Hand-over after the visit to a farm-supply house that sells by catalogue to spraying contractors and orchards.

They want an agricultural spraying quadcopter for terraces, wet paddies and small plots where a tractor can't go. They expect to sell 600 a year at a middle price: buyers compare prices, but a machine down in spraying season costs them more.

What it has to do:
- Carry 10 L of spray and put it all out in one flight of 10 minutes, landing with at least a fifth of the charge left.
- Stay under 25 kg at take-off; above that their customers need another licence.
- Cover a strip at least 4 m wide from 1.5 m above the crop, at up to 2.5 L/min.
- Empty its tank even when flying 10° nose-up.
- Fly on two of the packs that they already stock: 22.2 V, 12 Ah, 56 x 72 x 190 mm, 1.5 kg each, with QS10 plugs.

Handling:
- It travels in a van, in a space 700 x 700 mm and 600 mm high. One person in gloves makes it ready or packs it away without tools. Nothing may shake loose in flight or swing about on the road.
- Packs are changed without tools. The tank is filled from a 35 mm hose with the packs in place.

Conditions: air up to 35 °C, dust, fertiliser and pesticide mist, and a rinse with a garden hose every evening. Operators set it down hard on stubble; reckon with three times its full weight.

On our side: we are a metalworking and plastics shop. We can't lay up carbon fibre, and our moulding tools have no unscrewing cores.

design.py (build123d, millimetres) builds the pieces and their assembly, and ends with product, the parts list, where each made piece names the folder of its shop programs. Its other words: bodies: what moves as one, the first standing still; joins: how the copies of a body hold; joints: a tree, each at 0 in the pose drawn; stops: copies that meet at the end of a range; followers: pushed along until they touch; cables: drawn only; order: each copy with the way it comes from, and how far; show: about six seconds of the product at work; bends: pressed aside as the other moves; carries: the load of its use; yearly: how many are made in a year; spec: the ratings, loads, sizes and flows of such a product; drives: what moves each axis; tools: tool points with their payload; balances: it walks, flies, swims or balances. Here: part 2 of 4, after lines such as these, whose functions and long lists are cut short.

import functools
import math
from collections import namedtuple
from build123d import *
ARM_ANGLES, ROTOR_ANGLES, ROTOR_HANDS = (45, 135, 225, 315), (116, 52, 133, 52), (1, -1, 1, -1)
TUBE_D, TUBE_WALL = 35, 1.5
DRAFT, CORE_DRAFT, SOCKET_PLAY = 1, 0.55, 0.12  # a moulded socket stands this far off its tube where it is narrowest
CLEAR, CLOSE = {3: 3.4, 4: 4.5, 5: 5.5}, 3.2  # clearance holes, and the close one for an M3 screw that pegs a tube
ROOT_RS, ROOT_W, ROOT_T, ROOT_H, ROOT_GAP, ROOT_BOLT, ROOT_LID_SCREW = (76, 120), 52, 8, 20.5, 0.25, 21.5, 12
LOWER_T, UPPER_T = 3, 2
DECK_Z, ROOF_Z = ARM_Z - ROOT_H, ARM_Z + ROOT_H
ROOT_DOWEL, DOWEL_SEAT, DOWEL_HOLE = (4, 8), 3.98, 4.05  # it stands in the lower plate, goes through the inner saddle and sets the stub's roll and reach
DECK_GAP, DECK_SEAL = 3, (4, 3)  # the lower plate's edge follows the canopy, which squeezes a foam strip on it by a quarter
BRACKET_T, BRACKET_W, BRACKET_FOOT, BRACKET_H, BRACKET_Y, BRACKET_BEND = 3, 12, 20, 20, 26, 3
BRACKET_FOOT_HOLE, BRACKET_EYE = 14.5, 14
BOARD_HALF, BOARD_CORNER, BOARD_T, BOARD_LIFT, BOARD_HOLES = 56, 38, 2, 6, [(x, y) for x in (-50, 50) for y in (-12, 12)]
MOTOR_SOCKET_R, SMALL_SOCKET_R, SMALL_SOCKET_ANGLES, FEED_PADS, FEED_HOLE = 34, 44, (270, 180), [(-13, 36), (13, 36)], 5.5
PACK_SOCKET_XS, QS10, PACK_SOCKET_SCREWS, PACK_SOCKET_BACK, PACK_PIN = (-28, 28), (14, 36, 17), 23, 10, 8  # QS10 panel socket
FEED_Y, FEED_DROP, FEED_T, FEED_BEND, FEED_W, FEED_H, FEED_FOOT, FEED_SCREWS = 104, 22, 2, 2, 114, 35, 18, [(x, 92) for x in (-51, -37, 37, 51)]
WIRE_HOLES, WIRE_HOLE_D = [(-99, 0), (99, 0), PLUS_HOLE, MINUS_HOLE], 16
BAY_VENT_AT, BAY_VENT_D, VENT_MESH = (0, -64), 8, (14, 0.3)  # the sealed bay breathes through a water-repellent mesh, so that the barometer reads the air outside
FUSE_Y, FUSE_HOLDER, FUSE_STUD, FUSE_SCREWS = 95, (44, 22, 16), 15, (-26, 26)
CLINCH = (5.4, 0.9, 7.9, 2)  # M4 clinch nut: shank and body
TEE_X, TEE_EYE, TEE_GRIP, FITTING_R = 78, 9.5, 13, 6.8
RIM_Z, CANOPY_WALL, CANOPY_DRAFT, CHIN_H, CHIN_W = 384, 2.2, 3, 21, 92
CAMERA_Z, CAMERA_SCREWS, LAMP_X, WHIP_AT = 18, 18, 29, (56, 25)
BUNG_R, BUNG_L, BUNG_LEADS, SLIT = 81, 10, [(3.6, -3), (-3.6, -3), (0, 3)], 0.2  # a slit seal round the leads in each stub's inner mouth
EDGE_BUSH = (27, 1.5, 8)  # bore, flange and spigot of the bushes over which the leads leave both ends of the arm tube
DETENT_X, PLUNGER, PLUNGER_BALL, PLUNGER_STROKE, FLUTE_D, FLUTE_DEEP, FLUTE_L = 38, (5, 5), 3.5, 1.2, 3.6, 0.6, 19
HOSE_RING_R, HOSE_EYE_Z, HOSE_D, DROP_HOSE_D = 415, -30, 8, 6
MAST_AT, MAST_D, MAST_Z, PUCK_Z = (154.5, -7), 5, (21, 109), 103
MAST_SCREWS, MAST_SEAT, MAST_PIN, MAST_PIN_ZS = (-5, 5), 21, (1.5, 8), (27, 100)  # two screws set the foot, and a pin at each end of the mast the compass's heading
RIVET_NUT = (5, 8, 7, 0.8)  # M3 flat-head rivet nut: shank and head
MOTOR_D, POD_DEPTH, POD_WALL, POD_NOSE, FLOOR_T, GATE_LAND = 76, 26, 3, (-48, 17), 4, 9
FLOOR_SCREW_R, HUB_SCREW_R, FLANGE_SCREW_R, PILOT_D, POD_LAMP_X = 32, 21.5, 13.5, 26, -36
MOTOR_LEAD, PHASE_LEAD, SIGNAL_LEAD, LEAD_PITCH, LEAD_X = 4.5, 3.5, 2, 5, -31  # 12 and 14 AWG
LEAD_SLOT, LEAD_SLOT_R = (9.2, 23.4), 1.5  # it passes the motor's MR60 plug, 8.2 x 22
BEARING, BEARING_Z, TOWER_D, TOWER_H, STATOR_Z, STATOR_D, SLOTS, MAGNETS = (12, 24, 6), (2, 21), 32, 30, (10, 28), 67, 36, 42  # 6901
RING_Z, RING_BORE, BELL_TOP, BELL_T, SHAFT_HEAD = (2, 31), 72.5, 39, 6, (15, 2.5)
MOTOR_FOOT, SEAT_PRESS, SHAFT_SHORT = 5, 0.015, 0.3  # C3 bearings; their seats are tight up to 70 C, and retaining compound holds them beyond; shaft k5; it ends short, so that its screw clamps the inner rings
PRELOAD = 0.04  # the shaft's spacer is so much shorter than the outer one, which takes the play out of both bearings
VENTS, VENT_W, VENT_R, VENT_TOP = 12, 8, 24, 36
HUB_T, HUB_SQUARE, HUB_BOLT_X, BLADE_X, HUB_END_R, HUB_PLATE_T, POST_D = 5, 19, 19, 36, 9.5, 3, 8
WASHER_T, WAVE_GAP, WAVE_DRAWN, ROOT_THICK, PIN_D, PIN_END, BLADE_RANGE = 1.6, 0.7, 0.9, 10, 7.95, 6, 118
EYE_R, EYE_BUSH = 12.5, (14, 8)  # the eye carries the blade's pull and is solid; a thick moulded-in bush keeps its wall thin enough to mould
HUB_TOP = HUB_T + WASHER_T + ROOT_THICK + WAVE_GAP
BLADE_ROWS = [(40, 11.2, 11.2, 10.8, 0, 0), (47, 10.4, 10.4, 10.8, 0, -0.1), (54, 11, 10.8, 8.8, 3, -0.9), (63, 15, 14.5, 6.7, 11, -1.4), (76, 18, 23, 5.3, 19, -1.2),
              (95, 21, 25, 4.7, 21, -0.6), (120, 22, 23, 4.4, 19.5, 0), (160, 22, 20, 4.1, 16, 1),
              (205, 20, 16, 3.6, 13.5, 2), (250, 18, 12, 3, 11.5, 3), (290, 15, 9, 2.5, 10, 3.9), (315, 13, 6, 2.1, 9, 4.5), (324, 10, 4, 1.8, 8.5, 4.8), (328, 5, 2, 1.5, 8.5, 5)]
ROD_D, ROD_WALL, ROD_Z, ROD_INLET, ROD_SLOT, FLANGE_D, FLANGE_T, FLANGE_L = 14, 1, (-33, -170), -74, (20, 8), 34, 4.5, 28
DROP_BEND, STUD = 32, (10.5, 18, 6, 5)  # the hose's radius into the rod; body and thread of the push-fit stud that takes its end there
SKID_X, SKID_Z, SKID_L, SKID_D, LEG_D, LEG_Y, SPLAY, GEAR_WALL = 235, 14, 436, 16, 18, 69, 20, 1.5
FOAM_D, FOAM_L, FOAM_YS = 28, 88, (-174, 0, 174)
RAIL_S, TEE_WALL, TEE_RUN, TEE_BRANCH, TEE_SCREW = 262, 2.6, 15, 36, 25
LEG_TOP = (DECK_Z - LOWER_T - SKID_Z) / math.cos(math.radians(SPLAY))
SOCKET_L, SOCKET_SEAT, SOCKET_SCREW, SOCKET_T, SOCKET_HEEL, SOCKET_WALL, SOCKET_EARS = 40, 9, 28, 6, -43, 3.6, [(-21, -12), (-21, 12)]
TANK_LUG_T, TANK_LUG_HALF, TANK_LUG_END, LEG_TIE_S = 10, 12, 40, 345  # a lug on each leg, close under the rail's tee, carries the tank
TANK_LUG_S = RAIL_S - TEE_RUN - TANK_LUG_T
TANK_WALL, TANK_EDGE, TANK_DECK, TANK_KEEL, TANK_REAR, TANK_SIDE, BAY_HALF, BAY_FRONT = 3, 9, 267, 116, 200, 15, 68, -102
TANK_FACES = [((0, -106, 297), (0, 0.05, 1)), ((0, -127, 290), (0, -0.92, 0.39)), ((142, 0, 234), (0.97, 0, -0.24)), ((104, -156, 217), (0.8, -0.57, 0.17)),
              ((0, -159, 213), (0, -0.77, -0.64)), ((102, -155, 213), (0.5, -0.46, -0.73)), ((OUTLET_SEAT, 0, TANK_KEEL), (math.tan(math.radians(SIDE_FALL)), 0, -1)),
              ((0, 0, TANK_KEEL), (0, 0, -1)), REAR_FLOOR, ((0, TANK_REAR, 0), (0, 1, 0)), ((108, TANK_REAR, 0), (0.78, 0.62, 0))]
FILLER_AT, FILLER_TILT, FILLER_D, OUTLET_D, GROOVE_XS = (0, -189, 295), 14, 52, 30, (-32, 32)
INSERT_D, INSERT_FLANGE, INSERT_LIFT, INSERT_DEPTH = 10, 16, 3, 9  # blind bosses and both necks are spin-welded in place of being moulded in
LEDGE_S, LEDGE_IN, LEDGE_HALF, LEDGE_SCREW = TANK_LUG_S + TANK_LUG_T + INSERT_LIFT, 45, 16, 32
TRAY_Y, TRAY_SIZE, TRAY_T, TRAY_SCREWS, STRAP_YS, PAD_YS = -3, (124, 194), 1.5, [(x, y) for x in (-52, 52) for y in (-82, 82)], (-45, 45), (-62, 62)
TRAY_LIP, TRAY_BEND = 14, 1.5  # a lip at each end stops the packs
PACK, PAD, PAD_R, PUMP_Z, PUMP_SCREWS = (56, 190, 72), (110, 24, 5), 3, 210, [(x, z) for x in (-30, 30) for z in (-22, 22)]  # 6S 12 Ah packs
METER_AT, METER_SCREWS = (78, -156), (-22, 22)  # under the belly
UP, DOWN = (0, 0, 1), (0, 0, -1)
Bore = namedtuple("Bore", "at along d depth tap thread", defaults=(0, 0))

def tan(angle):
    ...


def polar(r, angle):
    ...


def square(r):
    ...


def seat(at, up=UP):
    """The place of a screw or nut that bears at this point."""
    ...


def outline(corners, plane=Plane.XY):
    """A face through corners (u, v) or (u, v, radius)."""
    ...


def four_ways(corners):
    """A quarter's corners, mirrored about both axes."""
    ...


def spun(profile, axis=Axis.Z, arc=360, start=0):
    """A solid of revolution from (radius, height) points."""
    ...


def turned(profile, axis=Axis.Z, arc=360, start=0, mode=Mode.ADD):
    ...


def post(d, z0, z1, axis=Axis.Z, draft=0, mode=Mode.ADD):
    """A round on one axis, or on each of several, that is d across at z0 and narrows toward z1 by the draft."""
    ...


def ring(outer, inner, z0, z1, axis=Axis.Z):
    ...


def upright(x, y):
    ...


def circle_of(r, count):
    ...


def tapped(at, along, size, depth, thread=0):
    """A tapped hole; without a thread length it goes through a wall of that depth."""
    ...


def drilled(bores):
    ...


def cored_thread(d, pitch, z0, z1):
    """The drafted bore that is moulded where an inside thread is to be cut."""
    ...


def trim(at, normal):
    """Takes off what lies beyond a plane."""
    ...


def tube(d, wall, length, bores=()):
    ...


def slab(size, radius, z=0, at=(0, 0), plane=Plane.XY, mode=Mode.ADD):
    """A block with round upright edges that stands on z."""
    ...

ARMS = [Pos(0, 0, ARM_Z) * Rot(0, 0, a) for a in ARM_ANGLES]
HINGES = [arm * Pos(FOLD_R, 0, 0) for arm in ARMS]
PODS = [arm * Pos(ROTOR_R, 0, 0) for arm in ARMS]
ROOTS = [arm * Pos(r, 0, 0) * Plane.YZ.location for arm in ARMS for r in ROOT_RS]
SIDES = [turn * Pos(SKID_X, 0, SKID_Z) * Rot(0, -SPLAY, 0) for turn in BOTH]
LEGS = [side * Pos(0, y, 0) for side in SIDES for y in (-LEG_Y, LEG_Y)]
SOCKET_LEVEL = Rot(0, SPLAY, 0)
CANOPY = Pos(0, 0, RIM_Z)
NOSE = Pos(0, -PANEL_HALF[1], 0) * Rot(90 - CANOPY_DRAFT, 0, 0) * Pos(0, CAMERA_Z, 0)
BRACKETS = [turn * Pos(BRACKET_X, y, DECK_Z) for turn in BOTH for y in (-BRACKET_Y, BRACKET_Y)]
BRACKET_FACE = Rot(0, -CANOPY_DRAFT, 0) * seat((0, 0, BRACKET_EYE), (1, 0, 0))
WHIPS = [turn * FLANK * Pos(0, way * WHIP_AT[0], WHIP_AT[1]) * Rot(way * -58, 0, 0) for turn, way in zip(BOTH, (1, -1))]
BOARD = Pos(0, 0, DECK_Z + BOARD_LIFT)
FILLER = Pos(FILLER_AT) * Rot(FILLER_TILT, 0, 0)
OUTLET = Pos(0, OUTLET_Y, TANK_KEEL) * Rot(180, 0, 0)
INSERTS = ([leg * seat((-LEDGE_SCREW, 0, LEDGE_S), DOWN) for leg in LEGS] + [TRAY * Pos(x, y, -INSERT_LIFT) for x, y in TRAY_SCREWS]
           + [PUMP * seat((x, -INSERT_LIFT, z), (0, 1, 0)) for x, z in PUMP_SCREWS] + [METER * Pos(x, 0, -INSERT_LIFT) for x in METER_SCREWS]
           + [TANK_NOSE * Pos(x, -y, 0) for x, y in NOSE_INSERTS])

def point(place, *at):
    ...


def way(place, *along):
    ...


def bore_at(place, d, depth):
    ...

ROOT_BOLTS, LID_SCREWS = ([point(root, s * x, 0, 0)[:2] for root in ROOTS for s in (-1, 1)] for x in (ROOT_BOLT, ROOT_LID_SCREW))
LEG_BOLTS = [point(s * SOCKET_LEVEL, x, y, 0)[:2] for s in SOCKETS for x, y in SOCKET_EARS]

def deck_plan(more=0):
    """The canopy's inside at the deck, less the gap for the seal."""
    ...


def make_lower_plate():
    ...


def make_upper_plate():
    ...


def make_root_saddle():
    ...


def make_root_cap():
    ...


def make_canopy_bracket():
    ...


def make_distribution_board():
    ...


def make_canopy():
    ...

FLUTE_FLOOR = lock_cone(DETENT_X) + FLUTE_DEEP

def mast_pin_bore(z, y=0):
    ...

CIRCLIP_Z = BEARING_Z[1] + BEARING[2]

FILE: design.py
STATOR_HUB_OUTSIDE = [(PILOT_D / 2 - 0.5, -2), (PILOT_D / 2, -1.5), (PILOT_D / 2, 0), (25.5, 0), (25.5, MOTOR_FOOT), (17.5, MOTOR_FOOT), (17.5, STATOR_Z[0]),
                      (TOWER_D / 2, STATOR_Z[0]), (TOWER_D / 2, TOWER_H - 0.5), (TOWER_D / 2 - 0.5, TOWER_H)]
SEAT_R = (BEARING[1] - SEAT_PRESS) / 2
STATOR_HUB_INSIDE = [(SEAT_R + 0.5, TOWER_H), (SEAT_R, TOWER_H - 0.5), (SEAT_R, BEARING_Z[0]), (10, BEARING_Z[0]), (10, -2)]
CIRCLIP_GROOVE = (25.2, 1.3)  # DIN 472, bore 24
STATOR_HUB_BORES = [tapped((x, y, 0), UP, 3, MOTOR_FOOT) for x, y in square(HUB_SCREW_R)]


def make_stator_hub():
    with BuildPart() as part:
        turned(STATOR_HUB_OUTSIDE + STATOR_HUB_INSIDE)
        post(CIRCLIP_GROOVE[0], CIRCLIP_Z, CIRCLIP_Z + CIRCLIP_GROOVE[1], mode=Mode.SUBTRACT)
        drilled(STATOR_HUB_BORES)
    return part.part


SPACER = (BEARING[1] - 0.1, 21, BEARING_Z[1] - BEARING_Z[0] - BEARING[2])


def make_bearing_spacer():
    return tube(SPACER[0], (SPACER[0] - SPACER[1]) / 2, SPACER[2])


BELL_BORE = BEARING[0] - 0.03
BELL_OUTSIDE = [(RING_BORE / 2 - 0.4, RING_Z[1] - 2.5), (RING_BORE / 2 - 0.03, RING_Z[1] - 2.1), (RING_BORE / 2 - 0.03, RING_Z[1]), (MOTOR_D / 2, RING_Z[1]),
                (MOTOR_D / 2, BELL_TOP - 1.5), (MOTOR_D / 2 - 1.5, BELL_TOP)]
BELL_INSIDE = [(34.4, BELL_TOP - BELL_T), (34.4, RING_Z[1] - 2.5)]
BELL_BORES = [tapped((x * HUB_SQUARE / 2, y * HUB_SQUARE / 2, BELL_TOP), DOWN, 3, BELL_T) for x in (-1, 1) for y in (-1, 1)]


def make_bell():
    with BuildPart() as part:
        turned(BELL_OUTSIDE + [(BELL_BORE / 2 + 0.5, BELL_TOP), (BELL_BORE / 2, BELL_TOP - 0.5), (BELL_BORE / 2, BELL_TOP - BELL_T)] + BELL_INSIDE)
        with BuildSketch(Plane.XY.offset(VENT_TOP)):
            with PolarLocations(VENT_R + MOTOR_D / 4, VENTS):
                SlotCenterToCenter(MOTOR_D / 2, VENT_W)
        extrude(amount=-VENT_TOP, mode=Mode.SUBTRACT)
        drilled(BELL_BORES)
    return part.part


BELL_SPACER = (15.4, BEARING[0] + 0.1, BELL_TOP - BELL_T - CIRCLIP_Z)


def make_bell_spacer():
    return make_ring(*BELL_SPACER)


SHAFT_SPACER, INNER_RING_Z = (*BELL_SPACER[:2], SPACER[2] - PRELOAD), (BEARING_Z[0] + PRELOAD, BEARING_Z[1])


def make_shaft_spacer():
    return make_ring(*SHAFT_SPACER)


SHAFT_END = BEARING_Z[0] + SHAFT_SHORT
SHAFT_BORE = tapped((0, 0, SHAFT_END), UP, 5, 15, 11)


def make_motor_shaft():
    r, (head, high) = BEARING[0] / 2, SHAFT_HEAD
    with BuildPart() as part:
        turned([(0, SHAFT_END), (r - 0.5, SHAFT_END), (r, SHAFT_END + 0.5), (r, BELL_TOP, 0.5), (head / 2, BELL_TOP), (head / 2, BELL_TOP + high - 0.5),
                (head / 2 - 0.5, BELL_TOP + high), (0, BELL_TOP + high)])
        drilled([SHAFT_BORE])
    return part.part


def prop_hub_plan():
    with BuildSketch() as sketch:
        SlotCenterToCenter(2 * BLADE_X, 2 * HUB_END_R)
        RectangleRounded(HUB_SQUARE + 8, HUB_SQUARE + 8, 4)
        fillet([v for v in sketch.vertices() if abs(abs(v.X) - HUB_SQUARE / 2 - 4) < 0.01], 4.5)
    return sketch.sketch


HUB_PILOT = SHAFT_HEAD[0] + 0.05
HUB_SCREWS = [b.at[:2] for b in BELL_BORES]


def make_prop_hub():
    with BuildPart() as part:
        extrude(prop_hub_plan(), HUB_T)
        for x in (-HUB_BOLT_X, HUB_BOLT_X):
            post(POST_D, HUB_T, HUB_TOP, upright(x, 0))
            drilled([tapped((x, 0, HUB_TOP), DOWN, 4, HUB_TOP)])
        drilled([Bore((0, 0, HUB_T), DOWN, HUB_PILOT, HUB_T)])
        drilled([Bore((x, 0, HUB_T), DOWN, PIN_END, HUB_T) for x in (-BLADE_X, BLADE_X)])
        drilled([Bore((*at, HUB_T), DOWN, CLEAR[3], HUB_T) for at in HUB_SCREWS])
    return part.part


def blade_pin_profile():
    """Its shoulders are shut in between hub and plate."""
    end, r, low, high = (PIN_END - 0.04) / 2, PIN_D / 2, 0.4, HUB_TOP + HUB_PLATE_T
    return [(end - 0.4, low), (end, low + 0.4), (end, HUB_T), (r, HUB_T), (r, HUB_TOP - 0.1), (end, HUB_TOP - 0.1), (end, high - 0.4), (end - 0.4, high)]


def make_blade_pin():
    profile = blade_pin_profile()
    with BuildPart() as part:
        turned([(0, profile[0][1]), *profile, (0, profile[-1][1])])
    return part.part


HUB_PLATE_BORES = [Bore((x, 0, HUB_PLATE_T), DOWN, PIN_END + 0.1, HUB_PLATE_T) for x in (-BLADE_X, BLADE_X)]


def hub_plate_blank():
    with BuildSketch() as sketch:
        add(outline(four_ways([(BLADE_X, HUB_END_R, 0), (24, HUB_END_R, 15), (13, 6, 15)])))
        with Locations((-BLADE_X, 0), (BLADE_X, 0)):
            Circle(HUB_END_R)
        with Locations((-HUB_BOLT_X, 0), (HUB_BOLT_X, 0)):
            Circle(CLEAR[4] / 2, mode=Mode.SUBTRACT)
    return sketch.sketch


def make_hub_plate():
    with BuildPart() as part:
        extrude(hub_plate_blank(), HUB_PLATE_T)
        drilled(HUB_PLATE_BORES)
    return part.part


# At full thrust the neck bears 28 MPa and the flutes' round ends 50; in hover, half of that
BLADE_LAND, BLADE_BLEND = 0.8, (11, 44)  # from the pin: over this length the root's full section runs into the aerofoil, with no step
ROOT_SECTION = ((0, 0), (0.04, 0.58), (0.2, 0.95), (0.48, 1), (0.76, 0.97), (0.95, 0.62), (1, 0))  # shares of the chord and of the thickness
AEROFOIL = ((0, 0), (0.08, 0.55), (0.2, 0.88), (0.36, 1), (0.58, 0.85), (0.8, 0.48), (1, 0))
ROOT_CORE_W, ROOT_CORE_X, ROOT_CORES = 4, (7.5, 48), ((3.2, 6.5, 0), (-4.5, 4.5, 5.5))  # two flutes core the root from below and run out along the blade: offset, heading and fall of each


def blade_chords(hand):
    """Each section: its x from the pin, the (y, z) of its leading and trailing edge, and its thickness."""
    return [(r - BLADE_X, (hand * lead, rise + lead * tan(angle)), (-hand * trail, rise - trail * tan(angle)), thick) for r, lead, trail, thick, angle, rise in BLADE_ROWS]


def blade_section(x, lead, trail, thick):
    """An aerofoil that is thickest a third of the way back, flat underneath outside the root, with a narrow land at each edge."""
    full = min(max((BLADE_BLEND[1] - x) / (BLADE_BLEND[1] - BLADE_BLEND[0]), 0), 1)
    under, shares = full / 2, [(s + full * (u - s), t + full * (v - t)) for (s, t), (u, v) in zip(AEROFOIL, ROOT_SECTION)]
    def side(up, share):
        return [Vector(x, lead[0] + (trail[0] - lead[0]) * s, lead[1] + (trail[1] - lead[1]) * s + up * (BLADE_LAND / 2 + share * (thick - BLADE_LAND) * t))
                for s, t in shares]
    top, bottom = side(1, 1 - under), side(-1, under)
    steps = [0, 0.1, 0.22, 0.37, 0.58, 0.8, 1]
    return Wire([Edge.make_spline(top, parameters=steps), Edge.make_line(top[-1], bottom[-1]), Edge.make_spline(bottom, parameters=steps), Edge.make_line(bottom[0], top[0])])


def root_core(fall):
    """A drafted flute with a round floor, half the root deep at the eye, from where the floor falls by that angle."""
    (start, end), low = ROOT_CORE_X, -ROOT_THICK / 2 - 2
    with BuildPart() as part:
        extrude(outline([(x, s * ROOT_CORE_W / 2, 1.8) for x, s in ((start, -1), (end, -1), (end, 1), (start, 1))], Plane.XY.offset(low)), -low + 2, taper=1)
        trim((start, 0, 0.5), (tan(fall), 0, 1))
        fillet(part.faces().sort_by(Axis.Z)[-1].edges(), 1.4)
    return part.part


def make_blade(hand=1):
    """Turns anticlockwise seen from above."""
    with BuildPart() as part:
        loft([Face(blade_section(*row)) for row in blade_chords(hand)])
        for z in (ROOT_THICK / 2, -1.5 * ROOT_THICK):  # the washers' faces
            slab((3 * EYE_R, 3 * EYE_R, ROOT_THICK), 0, z, mode=Mode.SUBTRACT)
        with BuildSketch():
            Circle(EYE_R)
        extrude(amount=ROOT_THICK / 2, both=True, taper=2)
        trim((0.2 - EYE_R, 0, 0), (-1, 0, 0))  # a land for the gate, so that the melt meets again on the eye's unloaded side
        post(EYE_BUSH[0], -ROOT_THICK, ROOT_THICK, mode=Mode.SUBTRACT)
        add([Pos(0, hand * y) * Rot(0, 0, hand * heading) * root_core(fall) for y, heading, fall in ROOT_CORES], mode=Mode.SUBTRACT)
    return part.part


def make_blade_bush():
    with BuildPart() as part:
        ring(*EYE_BUSH, -ROOT_THICK / 2, ROOT_THICK / 2)
    return part.part


def make_left_blade():
    return make_blade(-1)


def make_rod_flange():
    r = ROD_D / 2 + SOCKET_PLAY
    with BuildPart() as part:
        turned([(5, 0), (FLANGE_D / 2, 0), (FLANGE_D / 2, -2), (FLANGE_D / 2 - 0.2, -FLANGE_T), (10, -FLANGE_T), (9.6, -FLANGE_L), (r + 0.75, -FLANGE_L),
                (r + 0.25, 0.5 - FLANGE_L), (r, -3), (5, -3)])
        with Locations(*square(FLANGE_SCREW_R)):
            Hole(CLEAR[3] / 2)
    return part.part


ROD_SLOT_AT, ROD_SLOT_DEEP = (-ROD_D / 2, 0, ROD_INLET - ROD_Z[1]), 3


def make_drop_rod():
    with BuildPart() as part:
        ring(ROD_D, ROD_D - 2 * ROD_WALL, 0, ROD_Z[0] - ROD_Z[1])
        with BuildSketch(Plane(ROD_SLOT_AT, UP, (1, 0, 0))):
            SlotOverall(*ROD_SLOT)
        extrude(amount=ROD_SLOT_DEEP, mode=Mode.SUBTRACT)
    return part.part


# ---- Landing gear

LEG_START, RAIL_HALF = SKID_D / 2 + TEE_WALL, LEG_Y - LEG_D / 2 - TEE_WALL
# Bolts go right through the tubes. Those of socket and lug lie fore and aft, where the splayed leg's bending leaves its wall unstressed
LEG_BORES = ([Bore((LEG_D / 2, 0, s - LEG_START), (-1, 0, 0), CLOSE, LEG_D) for s in (TEE_SCREW, RAIL_S)]
             + [Bore((0, LEG_D / 2, s - LEG_START), (0, -1, 0), CLOSE, LEG_D) for s in (TANK_LUG_S + TANK_LUG_T / 2, LEG_TOP - SOCKET_SCREW)])
SKID_BORES = [Bore((SKID_D / 2, 0, SKID_L / 2 + y), (-1, 0, 0), CLOSE, SKID_D) for y in (-LEG_Y, LEG_Y)]
RAIL_BORES = [Bore((SKID_D / 2, 0, RAIL_HALF + s * (LEG_Y - TEE_SCREW)), (-1, 0, 0), CLOSE, SKID_D) for s in (-1, 1)]


def make_leg():
    return tube(LEG_D, GEAR_WALL, LEG_TOP - SOCKET_SEAT - LEG_START, LEG_BORES)


def make_skid():
    return tube(SKID_D, GEAR_WALL, SKID_L, SKID_BORES)


def make_side_rail():
    return tube(SKID_D, GEAR_WALL, 2 * RAIL_HALF, RAIL_BORES)


def tee_rooms(run, branch):
    """The two halves of the bore that runs along y, and the socket along z."""
    def room(d, start, end, axis):
        r = d / 2 + SOCKET_PLAY
        mouth = r + (end - start) * tan(CORE_DRAFT)
        return spun([(0, start), (r, start), (mouth, end - 0.5), (mouth + 0.5, end), (0, end)], axis)
    return [room(run, 0, TEE_RUN, Axis.Y), room(run, 0, TEE_RUN, -Axis.Y), room(branch, run / 2 + TEE_WALL, TEE_BRANCH, Axis.Z)]


def tee_pad(d):
    return d / 2 + TEE_WALL + 0.9


def tee(run, branch):
    with BuildPart() as part:
        post(run + 2 * TEE_WALL, -TEE_RUN, TEE_RUN, Axis.Y)
        turned([(0, 0), (run / 2 + TEE_WALL - 0.5, 0), (branch / 2 + TEE_WALL, run / 2 + TEE_WALL + 2), (branch / 2 + TEE_WALL, TEE_BRANCH), (0, TEE_BRANCH)])
        for z, d in ((0, run), (TEE_SCREW, branch)):
            sides = [Axis((0, 0, z), (s, 0, 0)) for s in (1, -1)]
            post(7.5, d / 2, tee_pad(d), sides, 2)
            post(CLEAR[3], d / 2 - 1, tee_pad(d), sides, mode=Mode.SUBTRACT)
        add(tee_rooms(run, branch), mode=Mode.SUBTRACT)
    return part.part


def make_skid_tee():
    return tee(SKID_D, LEG_D)


def make_rail_tee():
    return tee(LEG_D, SKID_D)


SOCKET_FLAT = LEG_D / 2 + SOCKET_WALL
SOCKET_BORES = ([bore_at(SOCKET_LEVEL * seat((x, y, -SOCKET_T), DOWN), CLEAR[4], SOCKET_T) for x, y in SOCKET_EARS]
                + [Bore((0, SOCKET_FLAT, -SOCKET_SCREW), (0, -1, 0), CLEAR[3], 2 * SOCKET_FLAT)])


def socket_moulding():
    """Its z runs up the leg; the flange lies level, and its heel takes a knock from the side."""
    r, level = LEG_D / 2 + SOCKET_PLAY, way(SOCKET_LEVEL, *UP)
    mouth = r + (SOCKET_L - SOCKET_SEAT) * tan(CORE_DRAFT)
    with BuildPart() as part:
        extrude(outline([(SOCKET_HEEL, -10, 4), (-24, -21, 8), (2, -10), (2, 10), (-24, 21, 8), (SOCKET_HEEL, 10, 4)], Plane.XY.offset(18)), -32, taper=DRAFT)
        trim(point(SOCKET_LEVEL, 0, 0, -SOCKET_T), -Vector(level))
        post(2 * SOCKET_FLAT + 2 * (SOCKET_SCREW + 6) * tan(0.6), 6, -SOCKET_L, draft=0.6)
        rib = Solid.extrude_taper(outline([(-40, -2), (-9, -2), (-9, 2), (-40, 2)], Plane.XY.offset(13)), (0, 0, -37), DRAFT)
        add(rib.split(Plane((-39, 0, 11), z_dir=(32, 0, 28))))
        trim((0, 0, 0), level)
        groove = Solid.extrude_taper(outline([(-37, -2, 1.5), (-14, -2, 1.5), (-14, 2, 1.5), (-37, 2, 1.5)], Plane.XY.offset(15)), (0, 0, -14), DRAFT)  # it cores the flange over the rib
        add(groove.split(Plane(point(SOCKET_LEVEL, 0, 0, -2), z_dir=level)), mode=Mode.SUBTRACT)
        turned([(0, 7), (9.7, 7), (9.4, 3 - SOCKET_SEAT, 1), (7.5, 3 - SOCKET_SEAT), (7.4, -SOCKET_SEAT), (r, -SOCKET_SEAT), (mouth, 0.5 - SOCKET_L), (mouth + 0.5, -SOCKET_L), (0, -SOCKET_L)], mode=Mode.SUBTRACT)
    return part.part


def make_leg_socket():
    with BuildPart() as part:
        add(socket_moulding())
        drilled(SOCKET_BORES)
    return part.part


TANK_LUG_BORES = [Bore((0, 0, TANK_LUG_T), DOWN, LEG_D + 0.1, TANK_LUG_T), Bore((-LEDGE_SCREW, 0, TANK_LUG_T), DOWN, CLEAR[4], TANK_LUG_T),
                  Bore((0, TANK_LUG_HALF, TANK_LUG_T / 2), (0, -1, 0), CLOSE, 2 * TANK_LUG_HALF)]


def tank_lug_blank():
    half = TANK_LUG_HALF
    with BuildSketch() as sketch:
        add(outline([(half, -half, 8), (half, half, 8), (-half, half), (-TANK_LUG_END, 8, 6), (-TANK_LUG_END, -8, 6), (-half, -half)]))
    return sketch.sketch


def make_tank_lug():
    with BuildPart() as part:
        extrude(tank_lug_blank(), TANK_LUG_T)
        drilled(TANK_LUG_BORES)
    return part.part


FOAM_BORE = SKID_D - 1

def make_skid_sleeve():
    return tube(FOAM_D, (FOAM_D - FOAM_BORE) / 2, FOAM_L)


def make_skid_plug():
    r = SKID_D / 2 - GEAR_WALL + 0.45
    with BuildPart() as part:
        turned([(0, 5), (SKID_D / 2 + 0.5, 5, 2.5), (SKID_D / 2 + 0.5, 0), (r, 0), (r, -10), (r - 1, -12), (4, -12), (3.6, 1), (0, 1)])
    return part.part


# ---- Tank

def rounded_block(faces, radius, inset, mirrored=True, pockets=()):
    """The body inside the faces, mirrored about x = 0, less its pockets, with all its edges rounded."""
    core = Solid.make_box(800, 800, 800, Plane((-400, -400, -100)))
    for (x, y, z), (u, v, w) in faces:
        for s in ((1, -1) if u and mirrored else (1,)):
            normal = Vector(s * u, v, w).normalized()
            core = core.split(Plane(Vector(s * x, y, z) - normal * radius, z_dir=normal), Keep.BOTTOM)
    for pocket in pockets:
        core = (core - rounded_block(pocket, 6, -radius, False)).solid()
    return core.offset_3d(None, radius - inset, kind=Kind.ARC)


def tank_pocket(leg):
    """The faces of a pocket that is open outward and downward; its ceiling lies square to the leg."""
    (x, y, z), out = point(leg, -LEDGE_IN, 0, LEDGE_S), math.copysign(1, point(leg)[0])
    return [((x, y, z), way(leg, *UP)), ((x, y, z), (-out, 0, 0.03)), *[((x, y + s * LEDGE_HALF, z), (0, s, 0.3)) for s in (-1, 1)]]


@functools.cache
def tank_body(inset=0):
    side = (point(SIDES[0], -TANK_SIDE, 0, RAIL_S), way(SIDES[0], 1, 0, 0))
    bay = [((0, 0, TANK_DECK), DOWN), ((BAY_HALF, 0, TANK_DECK), (1, 0, -0.1)), ((0, BAY_FRONT, TANK_DECK), (0, -1, -0.1))]
    spout = [(point(FILLER), way(FILLER, *UP)), ((35, 0, 0), (1, 0, 0)), (point(FILLER, 0, -33, 0), (0, -1, -0.1)), (point(FILLER, 35, -12, 0), (1, -1, -0.1)),
             ((0, -165, 211), (0, -0.74, -0.67)), ((0, -118, 0), (0, 1, 0)), (point(FILLER, 0, 34, 0), (0, 0.45, 1)), ((0, 0, 195), DOWN)]  # the spout runs down to the nose
    with BuildPart() as part:
        add(rounded_block(TANK_FACES + [side], TANK_EDGE, inset, pockets=[tank_pocket(leg) for leg in LEGS]))
        add(rounded_block(bay, 6, -inset), mode=Mode.SUBTRACT)
        rim = [e for e in part.edges(Select.NEW) if min(v.Z for v in e.vertices()) > TANK_DECK - 1 - inset]
        fillet(rim, 6.5 - inset)
        add(rounded_block(spout, TANK_EDGE - 1, inset))
        fillet(part.edges(Select.NEW), 5 + inset)
        for x in GROOVE_XS:
            turned([(0, BAY_FRONT + 8 - 1.4 * inset), (13 + inset, BAY_FRONT + 21 - 0.4 * inset), (13 + inset, TANK_REAR + 5), (0, TANK_REAR + 5)],
                   Axis((x, 0, TANK_DECK + 8), (0, 1, 0)), mode=Mode.SUBTRACT)
    return part.part


FILLER_HOLE, OUTLET_HOLE, VENT_HOLE = 44, 27, 5  # the outlet's neck is the sump, and the strainer stands in it
TANK_BORES = [bore_at(place, INSERT_D, TANK_WALL) for place in INSERTS] + [bore_at(OUTLET, OUTLET_HOLE, TANK_WALL), bore_at(FILLER, FILLER_HOLE, TANK_WALL)]


def make_tank():
    with BuildPart() as part:
        add(tank_body())
        add(tank_body(TANK_WALL), mode=Mode.SUBTRACT)
        drilled(TANK_BORES)
    return part.part


FILLER_H, OUTLET_H, LID_T, SEAL_T, SEAL_STEP, NECK_LEAD, NECK_THREAD_Z, NECK_PITCH = 18, 15, 2.5, 1.6, 1.2, 3, 5.2, 2


def neck_profile(d, high, hole):
    """A threaded neck that is spin-welded into a hole of the tank: its spigot, its outside and its inside."""
    return ([(hole / 2 - 0.5, -TANK_WALL), (hole / 2, 0.5 - TANK_WALL), (hole / 2, 0)], [(d / 2 + 1.5, 0), (d / 2 + 1.5, 2), (d / 2, 2), (d / 2, high - 1), (d / 2 - 1, high)],
            [(d / 2 - 3.5, high), (d / 2 - 3.5, 4), (hole / 2 - 2, 2), (hole / 2 - 2, -TANK_WALL)])


def neck(*sizes):
    with BuildPart() as part:
        turned(sum(neck_profile(*sizes), []))
    return part.part


def make_filler_neck():
    return neck(FILLER_D, FILLER_H, FILLER_HOLE)


def make_outlet_neck():
    return neck(OUTLET_D, OUTLET_H, OUTLET_HOLE)


def screw_cap(d, high, ribs, hole, as_moulded=False):
    top, crown = high + SEAL_T + LID_T, high + SEAL_T
    bore = cored_thread(d, NECK_PITCH, NECK_THREAD_Z + 1.5, crown)
    if not as_moulded:  # the last of the cored bore centres the seal
        bore = [(d / 2, NECK_THREAD_Z + 0.4), (d / 2, crown - SEAL_STEP), (bore[1][0], crown - SEAL_STEP), bore[1]]
    with BuildPart() as part:
        turned([(0, NECK_LEAD), (d / 2 + 2.8, NECK_LEAD), (d / 2 + 2.4, top, 2), (0, top)])
        post(3, NECK_LEAD, top - 3, circle_of(d / 2 + 2.1, ribs), 1.5)
        turned([(0, NECK_LEAD), (d / 2 + 0.5, NECK_LEAD), (d / 2 + 0.4, NECK_THREAD_Z), *bore, (hole / 2, crown), (hole / 2, top), (0, top)], mode=Mode.SUBTRACT)
    return part.part


def make_filler_cap(as_moulded=False):
    return screw_cap(FILLER_D, FILLER_H, 24, VENT_HOLE, as_moulded)  # the hole takes the vent valve


def make_outlet_cap(as_moulded=False):
    return screw_cap(OUTLET_D, OUTLET_H, 12, 12.2, as_moulded)


def seal_blank(d):
    with BuildSketch() as sketch:
        Circle(d / 2 - 0.8)
        Circle(d / 2 - 5, mode=Mode.SUBTRACT)
    return sketch.sketch


SEAL_FREE = 2


def make_filler_seal():
    with BuildPart() as part:
        extrude(seal_blank(FILLER_D), SEAL_FREE)
    return part.part


def make_outlet_seal():
    with BuildPart() as part:
        extrude(seal_blank(OUTLET_D), SEAL_FREE)
    return part.part


def tray_blank(length):
    with BuildSketch() as sketch:
        RectangleRounded(TRAY_SIZE[0], length, 4)
        with Locations(*TRAY_SCREWS):
            Circle(CLEAR[4] / 2, mode=Mode.SUBTRACT)
        with Locations(*[(s * (PACK[0] + 0.8), y) for s in (-1, 1) for y in STRAP_YS]):
            SlotOverall(26, 3, rotation=90, mode=Mode.SUBTRACT)
        with GridLocations(50, 14, 2, 5):
            SlotOverall(40, 7, mode=Mode.SUBTRACT)
    return sketch.sketch


def make_battery_tray():
    (wide, long), inner = TRAY_SIZE, TRAY_SIZE[1] / 2 - TRAY_T
    half = [(inner, TRAY_T, TRAY_BEND), (inner, TRAY_LIP), (long / 2, TRAY_LIP), (long / 2, 0, TRAY_BEND + TRAY_T)]
    with BuildPart() as part:
        extrude(outline(half + [(-y, *rest) for y, *rest in half[::-1]], Plane.YZ), wide / 2, both=True)
        fillet(part.edges().filter_by(Axis.Y).group_by(Axis.Z)[-1], 4)
        extrude(tray_blank(2 * long), TRAY_LIP, mode=Mode.INTERSECT)
    return part.part


def make_pack_pad():
    with BuildPart() as part:
        slab(PAD, PAD_R)
    return part.part


# ---- Bought parts

def hexagon(across_flats, z0, z1, plane=Plane.XY, mode=Mode.ADD):
    extrude(outline([polar(across_flats / math.sqrt(3), 60 * k) for k in range(6)], plane.offset(z0)), z1 - z0, mode=mode)


def make_cap_screw(d, length):
    head = {3: 5.5, 4: 7}[d] / 2
    with BuildPart() as part:
        turned([(0, -length), (0.38 * d, -length), (d / 2, 0.12 * d - length), (d / 2, 0), (head, 0), (head, 0.9 * d), (head - 0.1 * d, d), (0, d)])
        hexagon({3: 2.5, 4: 3}[d], 0.45 * d, d, mode=Mode.SUBTRACT)
    return part.part


def make_button_screw(d, length):
    head, high = 0.95 * d, 0.55 * d
    with BuildPart() as part:
        turned([(0, -length), (0.38 * d, -length), (d / 2, 0.12 * d - length), (d / 2, 0), (head, 0), (head, 0.15 * high), (0.75 * head, 0.7 * high, 0.5 * d),
                (0.42 * head, high), (0, high)])
        hexagon(0.5 + d / 2, 0.4 * high, high, mode=Mode.SUBTRACT)
    return part.part


def make_nut(d, flats, high, collar=0):
    with BuildPart() as part:
        hexagon(flats, 0, high)
        if collar:
            post(flats - 0.4, high, collar, draft=15)
        post(d, 0, collar or high, mode=Mode.SUBTRACT)
    return part.part


def make_ring(outer, inner, high):
    return tube(outer, (outer - inner) / 2, high)


def make_clinch_nut():
    shank, deep, body, high = CLINCH
    with BuildPart() as part:
        turned([(2, -deep), (shank / 2, -deep), (shank / 2, 0), (body / 2, 0), (body / 2, high), (2, high)])
    return part.part


def make_rivet_nut():
    shank, deep, head, high = RIVET_NUT
    with BuildPart() as part:
        turned([(1.5, -deep), (shank / 2, -deep), (shank / 2, 0), (head / 2, 0), (head / 2, high), (1.5, high)])
    return part.part


def make_pin(d, length):
    with BuildPart() as part:
        turned([(0, 0), (0.42 * d, 0), (d / 2, 0.15 * d), (d / 2, length - 0.15 * d), (0.42 * d, length), (0, length)])
    return part.part


def make_deck_seal():
    with BuildPart() as part:
        extrude(deck_plan(DECK_SEAL[0]) - deck_plan(), -DECK_SEAL[1])
    return part.part


def make_vent_mesh():
    with BuildPart() as part:
        post(VENT_MESH[0], 0, VENT_MESH[1])
    return part.part


def make_tube_bung():
    """It is slit to each hole, and goes round the leads once they are laid; the stub squeezes its two ribs, which shuts the slits."""
    r = TUBE_D / 2 - TUBE_WALL
    rib = [(r - 1, 0), (r + 2, 1.2), (r + 2, 2.6), (r - 2, 3.8)]
    with BuildPart() as part:
        turned([(0, 0), *rib, *[(x, BUNG_L - z) for x, z in rib[::-1]], (0, BUNG_L)])
        for at, d in zip(BUNG_LEADS, (MOTOR_LEAD, MOTOR_LEAD, SIGNAL_LEAD)):
            post(d, 0, BUNG_L, upright(*at), mode=Mode.SUBTRACT)
            slab((r, SLIT, BUNG_L), 0, at=(r / 2, 0), plane=Plane(at, at, UP), mode=Mode.SUBTRACT)
    return part.part


def make_edge_bush():
    (bore, flange, spigot), r = EDGE_BUSH, TUBE_D / 2 - TUBE_WALL + 0.04
    with BuildPart() as part:
        turned([(bore / 2, -flange, 2.5), (TUBE_D / 2 - 0.3, -flange, 1), (TUBE_D / 2 - 0.3, 0), (r, 0), (r, spigot - 1), (r - 0.6, spigot), (bore / 2, spigot, 1.5)])
    return part.part


def make_wire_grommet():
    """Each lead pierces the membrane, which closes round it."""
    groove, lip = WIRE_HOLE_D / 2 + 0.2, WIRE_HOLE_D / 2 + 1.5
    with BuildPart() as part:
        turned([(0, 1.5), (lip, 1.5, 1), (lip, 0), (groove, 0), (groove, -LOWER_T), (groove + 0.6, -LOWER_T), (groove - 0.4, -LOWER_T - 2), (6, -LOWER_T - 2), (6, 0.7), (0, 0.7)])
    return part.part


def make_lead_grommet():
    """It is slit from one end through its three holes, and goes round the leads once their plug is through the deck."""
    with BuildPart() as part:
        for more, z, high in ((2.5, -POD_WALL - 1, 1), (0.5, -POD_WALL, POD_WALL), (1.2, 0, 0.8)):
            slab((LEAD_SLOT[0] + more, LEAD_SLOT[1] + more, high), LEAD_SLOT_R + more / 2, z)
        post(PHASE_LEAD, -POD_WALL - 1, 1, [upright(0, y) for y in (-LEAD_PITCH, 0, LEAD_PITCH)], mode=Mode.SUBTRACT)
        slab((SLIT, LEAD_SLOT[1], POD_WALL + 2), 0, -POD_WALL - 1, (0, LEAD_SLOT[1] / 2 - LEAD_PITCH), mode=Mode.SUBTRACT)
    return part.part


def make_plunger_case():
    (d, high), bore = PLUNGER, PLUNGER_BALL + 0.1
    with BuildPart() as part:
        turned([(0, 0), (d / 2 - 0.4, 0), (d / 2, 0.4), (d / 2, high), (bore / 2, high), (bore / 2, 0.4), (0, 0.4)])
    return part.part


def make_plunger_ball():
    with BuildPart() as part:
        Sphere(PLUNGER_BALL / 2)
    return part.part


def make_vent_valve():
    """From the inside of the cap's crown; the beak hangs into the neck."""
    r = VENT_HOLE / 2 + 0.25
    with BuildPart() as part:
        turned([(0, -8), (0.8, -8), (2.4, -1), (4.5, -1), (4.5, 0), (r, 0), (r, LID_T), (r + 0.4, LID_T), (r - 0.4, LID_T + 1), (1.2, LID_T + 1), (1.2, -1), (0, -7)])
    return part.part


def make_fuse_holder():
    with BuildPart() as part:
        slab(FUSE_HOLDER, 3)
        slab((2 * FUSE_SCREWS[1] + 8, 9, 3), 4)
        post(CLEAR[3], 0, 3, [upright(x, 0) for x in FUSE_SCREWS], mode=Mode.SUBTRACT)
    return part.part


def make_circlip():
    with BuildPart() as part:
        turned([(10.3, 0), (CIRCLIP_GROOVE[0] / 2, 0), (CIRCLIP_GROOVE[0] / 2, 1.2), (10.3, 1.2)], arc=320)
    return part.part


def make_stator():
    low, high = STATOR_Z
    with BuildPart() as part:
        ring(45, TOWER_D + 0.04, low, high)
        with PolarLocations(0, SLOTS):
            with Locations((27, 0, (low + high) / 2)):
                Box(10, 3.6, high - low + 6)
            with Locations((STATOR_D / 2 - 0.9, 0, (low + high) / 2)):
                Box(1.6, 4.6, high - low)
    return part.part


def make_magnet_ring():
    with BuildPart() as part:
        ring(MOTOR_D, RING_BORE, *RING_Z)
        with Locations((0, 0, sum(STATOR_Z) / 2)):
            with PolarLocations(STATOR_D / 2 + 1.7, MAGNETS):
                Box(2.4, 4.2, STATOR_Z[1] - STATOR_Z[0])
    return part.part


def make_speed_controller():
    """With its capacitors, and the socket for the motor's three leads."""
    with BuildPart() as part:
        slab(CONTROLLER_CASE, 3, at=(3, 0))
        post(8, 0.5, 15.5, [Axis((0, CONTROLLER_CASE[1] / 2 + 3, 5), (s, 0, 0)) for s in (-1, 1)])
        add(PHASE_SOCKET * socket(MR60, 8))
    return part.part


def make_pod_lamp():
    with BuildPart() as part:
        slab((16, 24, 11), 5, -11)
        fillet(part.faces().sort_by(Axis.Z)[0].edges(), 3)
        post(5.8, 0, FLOOR_T)
    return part.part


NOZZLE_CAP_Z, NOZZLE_THREAD = -32, 16


def make_nozzle_body():
    """From the rod's end: clamp collar, the tapped inlet, anti-drip valve with its nut, and the thread for the cap."""
    valve = Axis((0, 0, -10), (-1, 0, 0))
    with BuildPart() as part:
        turned([(0, 14), (9.3, 14), (9.3, 2), (10.5, 2), (10.5, -2), (8.5, -3), (8.5, -22), (10.5, -23), (10.5, NOZZLE_CAP_Z + 2), (NOZZLE_THREAD / 2, NOZZLE_CAP_Z + 2),
                (NOZZLE_THREAD / 2, NOZZLE_CAP_Z - 7), (0, NOZZLE_CAP_Z - 7)])
        slab((7, 9, 9), 1.5, 4, (11, 0))
        post(4.5, -6.5, 6.5, Axis((12, 0, 8.5), (0, 1, 0)))
        turned([(0, 0), (8, 0), (8, 14), (12, 14), (12, 28, 2), (6.5, 28), (6.5, 39, 1.5), (0, 39)], valve)
        post(3.5, 15, 26, [Axis((0, y, z - 10), (-1, 0, 0)) for y, z in (polar(12, 60 * k) for k in range(6))])
        turned([(0, 14), (ROD_D / 2, 14), (ROD_D / 2, 0), (STUD[2] / 2, 0), (STUD[2] / 2, NOZZLE_CAP_Z - 7), (0, NOZZLE_CAP_Z - 7)], mode=Mode.SUBTRACT)
    return part.part


def make_nozzle_stud():
    body, high, thread, deep = STUD
    with BuildPart() as part:
        turned([(1.5, -deep), (thread / 2, -deep), (thread / 2, 0), (body / 2, 0), (body / 2, high - 3), (4, high - 3), (4, high - 1), (body / 2 - 0.5, high - 1),
                (body / 2 - 0.5, high), (DROP_HOSE_D / 2, high), (DROP_HOSE_D / 2, 3), (1.5, 3)])
    return part.part


def make_nozzle_cap():
    with BuildPart() as part:
        turned([(0, 2), (12.5, 2), (12.5, -8), (9, -14, 2), (4, -15), (3, -21), (0, -21)])
        post(2.6, -8, 2, circle_of(12.2, 10))
        extrude(outline([(-15.5, 1, 1), (15.5, 1, 1), (14.5, -8, 2), (-14.5, -8, 2)], Plane.YZ), 1.5, both=True)
        turned([(0, 2), (NOZZLE_THREAD / 2, 2), (NOZZLE_THREAD / 2, -7), (3, -7), (0.6, -18), (0.6, -21), (0, -21)], mode=Mode.SUBTRACT)
    return part.part


def push_fit(reach, axis):
    turned([(0, 0), (5.2, 0), (5.2, reach - 12), (FITTING_R, reach - 11), (FITTING_R, reach), (0, reach)], axis)


COUPLER_HALF, TEE_REACH, ELBOW_Z, ELBOW_REACH, FITTING_THREAD = 15, 19, 10, 22, 12


def make_coupler():
    with BuildPart() as part:
        push_fit(COUPLER_HALF, Axis.Z)
        push_fit(COUPLER_HALF, -Axis.Z)
        post(HOSE_D, -COUPLER_HALF, 0, mode=Mode.SUBTRACT)
        post(DROP_HOSE_D, 0, COUPLER_HALF, mode=Mode.SUBTRACT)
    return part.part


def make_hose_tee():
    with BuildPart() as part:
        for axis in (Axis.Y, -Axis.Y, -Axis.Z):
            push_fit(TEE_REACH, axis)
        eyes = [Axis((0, y, -TEE_EYE), (1, 0, 0)) for y in (-TEE_EYE, TEE_EYE)]
        post(6.5, -FITTING_R, TEE_GRIP - FITTING_R, eyes)
        post(CLEAR[3], -FITTING_R, FITTING_R, eyes, mode=Mode.SUBTRACT)
        post(HOSE_D, -TEE_REACH, TEE_REACH, Axis.Y, mode=Mode.SUBTRACT)
        turned([(0, 0), (3, 0), (3, -5), (HOSE_D / 2, -5), (HOSE_D / 2, -TEE_REACH), (0, -TEE_REACH)], mode=Mode.SUBTRACT)
    return part.part


def make_outlet_elbow():
    branch = Axis((0, 0, ELBOW_Z), (1, 0, 0))
    with BuildPart() as part:
        hexagon(16, 0, 3)
        turned([(0, -11), (FITTING_THREAD / 2, -11), (FITTING_THREAD / 2, 3), (7, 3), (7, ELBOW_Z + 7, 3), (0, ELBOW_Z + 7)])
        push_fit(ELBOW_REACH, branch)
        post(8.4, -11, ELBOW_Z + 4.5, mode=Mode.SUBTRACT)
        post(HOSE_D, 0, ELBOW_REACH, branch, mode=Mode.SUBTRACT)
    return part.part


def make_strainer():
    """Its windows end below the tank's floor."""
    with BuildPart() as part:
        turned([(FITTING_THREAD / 2, 0), (8, 0), (8, 21), (0, 21), (0, 19.5), (6.5, 19.5), (6.5, 9), (FITTING_THREAD / 2, 9)])
        for angle in (0, 90):
            slab((20, 7.5, 9.5), 0, 9.5, plane=Plane.XY.rotated((0, 0, angle)), mode=Mode.SUBTRACT)
    return part.part


METER_HALF, METER_Z = 27, 11


def make_flow_meter():
    ports = Axis((0, 0, METER_Z), (0, 1, 0))
    with BuildPart() as part:
        turned([(0, 0), (17, 0), (17, 2 * METER_Z, 2), (0, 2 * METER_Z)])
        slab((56, 12, 3), 5)
        push_fit(METER_HALF, ports)
        push_fit(METER_HALF, -ports)
        post(HOSE_D, -METER_HALF, METER_HALF, ports, mode=Mode.SUBTRACT)
        post(CLEAR[4], 0, 3, [upright(x, 0) for x in METER_SCREWS], mode=Mode.SUBTRACT)
    return part.part


PUMP_AXIS, PUMP_PORT, PUMP_TOP = 28, (40, -42), 14


def make_pump():
    ports = Axis((0, PUMP_AXIS, PUMP_PORT[1]), (1, 0, 0))
    with BuildPart() as part:
        slab((74, 58, 3), 5, -3, plane=Plane.XZ)
        slab((44, 48, 40), 6, PUMP_TOP - 40, (0, PUMP_AXIS - 2))
        slab((50, 46, 28), 8, PUMP_TOP - 68, (0, PUMP_AXIS))
        post(14, -PUMP_PORT[0], PUMP_PORT[0], ports)
        post(38, PUMP_TOP, PUMP_TOP + 18, upright(0, PUMP_AXIS))
        post(HOSE_D, -PUMP_PORT[0], PUMP_PORT[0], ports, mode=Mode.SUBTRACT)
        post(5.04, PUMP_TOP - 10, PUMP_TOP + 18, upright(0, PUMP_AXIS), mode=Mode.SUBTRACT)
        drilled([Bore((x, 3, z), (0, -1, 0), CLEAR[4], 3) for x, z in PUMP_SCREWS])
    return part.part


def make_pump_rotor():
    with BuildPart() as part:
        turned([(0, -10), (2.5, -10), (2.5, 19), (19.5, 19), (19.5, 1), (23, 1), (23, 22, 2), (0, 22)])
    return part.part


def make_tank_insert():
    with BuildPart() as part:
        turned([(0, -INSERT_DEPTH - 2), (INSERT_D / 2, -INSERT_DEPTH - 2), (INSERT_D / 2, 0), (INSERT_FLANGE / 2, 0), (INSERT_FLANGE / 2, INSERT_LIFT), (2, INSERT_LIFT),
                (2, -INSERT_DEPTH), (0, -INSERT_DEPTH)])
    return part.part


PACK_Z = TRAY_T + PAD[2]


def make_pack():
    with BuildPart() as part:
        slab(PACK, 3)
        fillet(part.faces().sort_by(Axis.Z)[-1].edges(), 2)
    return part.part


def make_pack_strap():
    top = PACK_Z + PACK[2]
    with BuildPart() as part:
        slab((2 * PACK[0] + 2.4, top + 2.4, 20), 1.6, -10, (0, top / 2), Plane.XZ)
        slab((2 * PACK[0], top, 20), 0, -10, (0, top / 2), Plane.XZ, Mode.SUBTRACT)
    return part.part


def socket(size, depth):
    """A plug's keyed shroud, which opens toward +x."""
    with BuildPart() as part:
        slab(size, 0, at=(size[0] / 2, 0))
        extrude(plug_key(size, 0.9), depth, dir=(-1, 0, 0), mode=Mode.SUBTRACT)
    return part.part


def plug_key(size, wall):
    y, z, key = size[1] / 2 - wall, size[2] - wall, size[2] / 4
    return outline([(-y, wall), (y - key, wall), (y, wall + key), (y, z - key), (y - key, z), (-y, z)], Plane.YZ.offset(size[0]))


def plug(size, depth, grip):
    with BuildPart() as part:
        slab((grip, *size[1:]), 0, at=(size[0] + grip / 2, 0))
        extrude(plug_key(size, 0.88), depth, dir=(-1, 0, 0))
    return part.part


XT60, XT30, MR60, PLUG_GRIP, PACK_GRIP = (16, 15.6, 8.2), (10, 10.2, 5.2), (14, 22, 8.2), 9, 22
CONTROLLER_CASE, PHASE_PIN = (50, 35, 9), 6.5
PHASE_SOCKET = Pos(-22, 6.5, CONTROLLER_CASE[2])


def make_pack_socket():
    with BuildPart() as part:
        add(socket(QS10, 11))
        slab((2 * PACK_SOCKET_SCREWS + 8, QS10[2] + 3, 3), 3, -3, (0, QS10[2] / 2), Plane.YZ)
        slab((*QS10[1:], PACK_SOCKET_BACK), 3, -PACK_SOCKET_BACK, (0, QS10[2] / 2), Plane.YZ)
        drilled([Bore((-3, y, QS10[2] / 2), (1, 0, 0), CLEAR[3], 3) for y in (-PACK_SOCKET_SCREWS, PACK_SOCKET_SCREWS)])
    return part.part


def make_unit(size):
    """An electronic unit in its case, with a row of sockets and an adhesive pad at each end."""
    with BuildPart() as part:
        slab(size, 3)
        chamfer(part.faces().sort_by(Axis.Z)[-1].edges(), 1)
        for s in (1, -1):
            slab((6, size[1] - 12, 5), 0, size[2] / 2 - 2.5, (s * size[0] / 2, 0), mode=Mode.SUBTRACT)
        slab((size[0] - 20, size[1], 1), 0, mode=Mode.SUBTRACT)
    return part.part


def make_puck():
    with BuildPart() as part:
        turned([(0, 0), (21, 0), (26, 4, 3), (26, 8, 3), (20.5, 12.5, 4), (18, 13), (18, 12.2), (17, 12.2), (17, 13.2), (0, 14)])
        post(MAST_D + 4, -6, 0)
        post(MAST_D + 0.06, -6, MAST_Z[1] - PUCK_Z, mode=Mode.SUBTRACT)
        drilled([mast_pin_bore(MAST_PIN_ZS[1] - PUCK_Z)])
    return part.part


CAMERA_DEPTH = 21


def make_camera():
    with BuildPart() as part:
        slab((86, 29, CAMERA_DEPTH), 12)
        chamfer(part.faces().sort_by(Axis.Z)[-1].edges(), 2.5)
        extrude(outline([(-27, 10), (27, 10), (22, 18.5, 2), (-22, 18.5, 2)]), CAMERA_DEPTH - 7)
        post(19, CAMERA_DEPTH, CAMERA_DEPTH + 4, draft=12)
        post(14, CAMERA_DEPTH - 3, CAMERA_DEPTH, [upright(x, 0) for x in (-LAMP_X, LAMP_X)], mode=Mode.SUBTRACT)
        post(11, CAMERA_DEPTH + 2, CAMERA_DEPTH + 4, mode=Mode.SUBTRACT)
        post(3, 0, 8, [upright(x, 4) for x in (-CAMERA_SCREWS, CAMERA_SCREWS)], mode=Mode.SUBTRACT)
    return part.part


def make_lens(d, high):
    with BuildPart() as part:
        turned([(0, 0), (d / 2, 0), (d / 2, high - 1), (d / 4, high, d / 2), (0, high)])
    return part.part


def make_whip():
    """Its x goes through the canopy's wall; the whip hangs along -z."""
    with BuildPart() as part:
        turned([(0, -7), (3, -7), (3, 0), (4.6, 0), (4.6, 7), (3.6, 8), (3.6, 26), (0, 26)], Axis.X)
        turned([(0, 5), (4, 5, 2), (4, -10), (3, -12), (2.6, -58, 2), (0, -58)], upright(27, 0))
    return part.part


def make_leg_tie(d):
    """Round a leg and the hose or lead that runs down its inner side."""
    def loop(more):
        big, small, apart = LEG_D / 2 + more, d / 2 + more, (LEG_D + d) / 2
        angle = math.degrees(math.acos((big - small) / apart))
        (u, v), (x, y) = polar(big, angle), polar(small, angle)
        with BuildSketch() as sketch:
            Circle(big)
            with Locations((-apart, 0)):
                Circle(small)
            add(outline([(-u, v), (-apart - x, y), (-apart - x, -y), (-u, -v)]))
        return sketch.sketch
    with BuildPart() as part:
        extrude(loop(1) - loop(0), 1.5, both=True)
    return part.part


# ---- Assembly

def on(frames, *spots):
    return [frame * spot for frame in frames for spot in spots]


def heads(frames, bores, lift=0):
    """A screw's place at the mouth of each bore, or on a piece of that thickness over it."""
    return on(frames, *[seat(Vector(b.at) - Vector(b.along) * lift, -Vector(b.along)) for b in bores])


FLIP, LYING = Rot(180, 0, 0), Plane.YZ.location
FLOORS = on(PODS, Pos(0, 0, -POD_DEPTH - FLOOR_T))
NOZZLES = on(PODS, Pos(0, 0, ROD_Z[1]))
COUPLER = Pos(-44, 0, -52) * Rot(0, 110, 0)
RAIL_TEES = [side * Pos(0, s * LEG_Y, RAIL_S) * Rot(s * 90, 0, 0) for side in SIDES for s in (-1, 1)]
MOTOR_SOCKETS = [BOARD * Rot(0, 0, a) * Pos(MOTOR_SOCKET_R, 0, BOARD_T) for a in ARM_ANGLES]
AUX_SOCKETS = [BOARD * Rot(0, 0, a) * Pos(SMALL_SOCKET_R, 0, BOARD_T) for a in SMALL_SOCKET_ANGLES]
UNDER_DECK = Pos(0, 0, DECK_Z - LOWER_T)
FEEDS = [UNDER_DECK * Pos(x, FEED_Y, -FEED_DROP - QS10[2] / 2) * Rot(0, 0, 90) for x in PACK_SOCKET_XS]
PLUNGERS = on(HINGES, seat((DETENT_X, TUBE_D / 2, 0), (0, 1, 0)))
BALL_TIP = FLUTE_FLOOR - TUBE_D / 2 - 0.01
OUTLET_TOP = OUTLET * Pos(0, 0, OUTLET_H + SEAL_T + LID_T)
CONTROLLER, POWER_MODULE, RECEIVER = (53, 40, 15), (54, 26, 14), (46, 28, 12)
CONTROLLER_AT, POWER_MODULE_AT, RECEIVER_AT = Pos(0, 0, ROOF_Z + UPPER_T), Pos(0, -85, DECK_Z), Pos(74, 0, DECK_Z) * Rot(0, 0, 90)
CAMERA = CANOPY * NOSE
LEG_TUBES = on(LEGS, Pos(0, 0, LEG_START))
RAILS, SKIDS = on(SIDES, Pos(0, -RAIL_HALF, RAIL_S) * Rot(-90, 0, 0)), on(SIDES, Pos(0, -SKID_L / 2, 0) * Rot(-90, 0, 0))
PHASE_PLUGS = on(FLOORS, Pos(0, 0, FLOOR_T) * PHASE_SOCKET)
# The gear's bolts: the middle of each, with z toward its head, and half its grip. Those of the tees have their nuts outside
CROSSWISE = seat((0, 0, 0), (-1, 0, 0))
LEG_TEE_BOLTS = [(leg * Pos(0, 0, s) * CROSSWISE, tee_pad(LEG_D)) for leg in LEGS for s in (TEE_SCREW, RAIL_S)]
RAIL_TEE_BOLTS, SKID_TEE_BOLTS = ([(place * CROSSWISE, tee_pad(SKID_D)) for place in places] for places in (on(RAIL_TEES, Pos(0, 0, TEE_SCREW)), LEGS))
LUG_BOLTS, SOCKET_BOLTS = ([(leg * seat((0, 0, s), (0, end, 0)), half) for leg, end in zip(LEGS, (-1, 1, -1, 1))]
                           for s, half in ((TANK_LUG_S + TANK_LUG_T / 2, TANK_LUG_HALF), (LEG_TOP - SOCKET_SCREW, SOCKET_FLAT)))
GEAR_BOLTS = LEG_TEE_BOLTS + RAIL_TEE_BOLTS + SKID_TEE_BOLTS + LUG_BOLTS + SOCKET_BOLTS
LEAD_TIE, HOSE_TIE, METER_LEAD = LEGS[0] * Pos(0, 0, LEG_TIE_S), LEGS[2] * Pos(0, 0, LEG_TIE_S), 3

if __name__ == "__main__":
    def copies(piece, places):
        return [place * piece for place in places]

    m3x6, m3x8, m3x10, m4x10, m4x12 = [make_button_screw(*size) for size in ((3, 6), (3, 8), (3, 10), (4, 10), (4, 12))]
    assembly = Compound(children=[
        UNDER_DECK * make_lower_plate(),  # Lower plate-1
        Pos(0, 0, ROOF_Z) * make_upper_plate(),  # Upper plate-1
        *copies(make_clinch_nut(), [Pos(*at, DECK_Z) for at in LEG_BOLTS]),  # Clinch nut
        *copies(make_pin(*ROOT_DOWEL), on(ARMS, Pos(ROOT_RS[0], 0, -ROOT_H - LOWER_T))),  # Root dowel
        Pos(0, 0, DECK_Z) * make_deck_seal(),  # Deck seal-1
        Pos(*BAY_VENT_AT, DECK_Z) * make_vent_mesh(),  # Vent mesh-1
        *copies(make_wire_grommet(), [Pos(*at, DECK_Z) for at in WIRE_HOLES]),  # Wire grommet

        *copies(make_root_saddle(), on(ROOTS, Rot(0, 0, 180))),  # Root saddle
        *copies(make_root_cap(), ROOTS),  # Root cap
        *copies(m4x10, [seat((*at, DECK_Z - LOWER_T), DOWN) for at in ROOT_BOLTS]),  # Saddle screw
        *copies(make_button_screw(4, 30), [Pos(*at, ROOF_Z) for at in ROOT_BOLTS]),  # Root screw
        *copies(m3x8, [Pos(*at, ROOF_Z + UPPER_T) for at in LID_SCREWS]),  # Plate screw
        *copies(make_canopy_bracket(), BRACKETS),  # Canopy bracket
        *copies(m3x6, on(BRACKETS, Pos(-BRACKET_FOOT_HOLE, 0, BRACKET_T))),  # Bracket screw
        CANOPY * make_canopy(),  # Canopy-1
        *copies(make_cap_screw(3, 6), on(BRACKETS, BRACKET_FACE * Pos(0, 0, CANOPY_WALL))),  # Canopy screw
        CAMERA * make_camera(),  # Camera-1
        CAMERA * Pos(0, 0, CAMERA_DEPTH + 2) * make_lens(11, 2),  # Camera lens-1
        *copies(make_lens(14, 3.5), [CAMERA * Pos(x, 0, CAMERA_DEPTH - 3) for x in (-LAMP_X, LAMP_X)]),  # Head lamp
        *copies(m3x8, [CAMERA * Pos(x, 4, -CANOPY_WALL) * FLIP for x in (-CAMERA_SCREWS, CAMERA_SCREWS)]),  # Camera screw
        *copies(make_whip(), [CANOPY * w for w in WHIPS]),  # Whip antenna
        *copies(make_nut(6, 10, 3.2), [CANOPY * w * seat((-CANOPY_WALL, 0, 0), (-1, 0, 0)) for w in WHIPS]),  # Antenna nut
        BOARD * make_distribution_board(),  # Distribution board-1
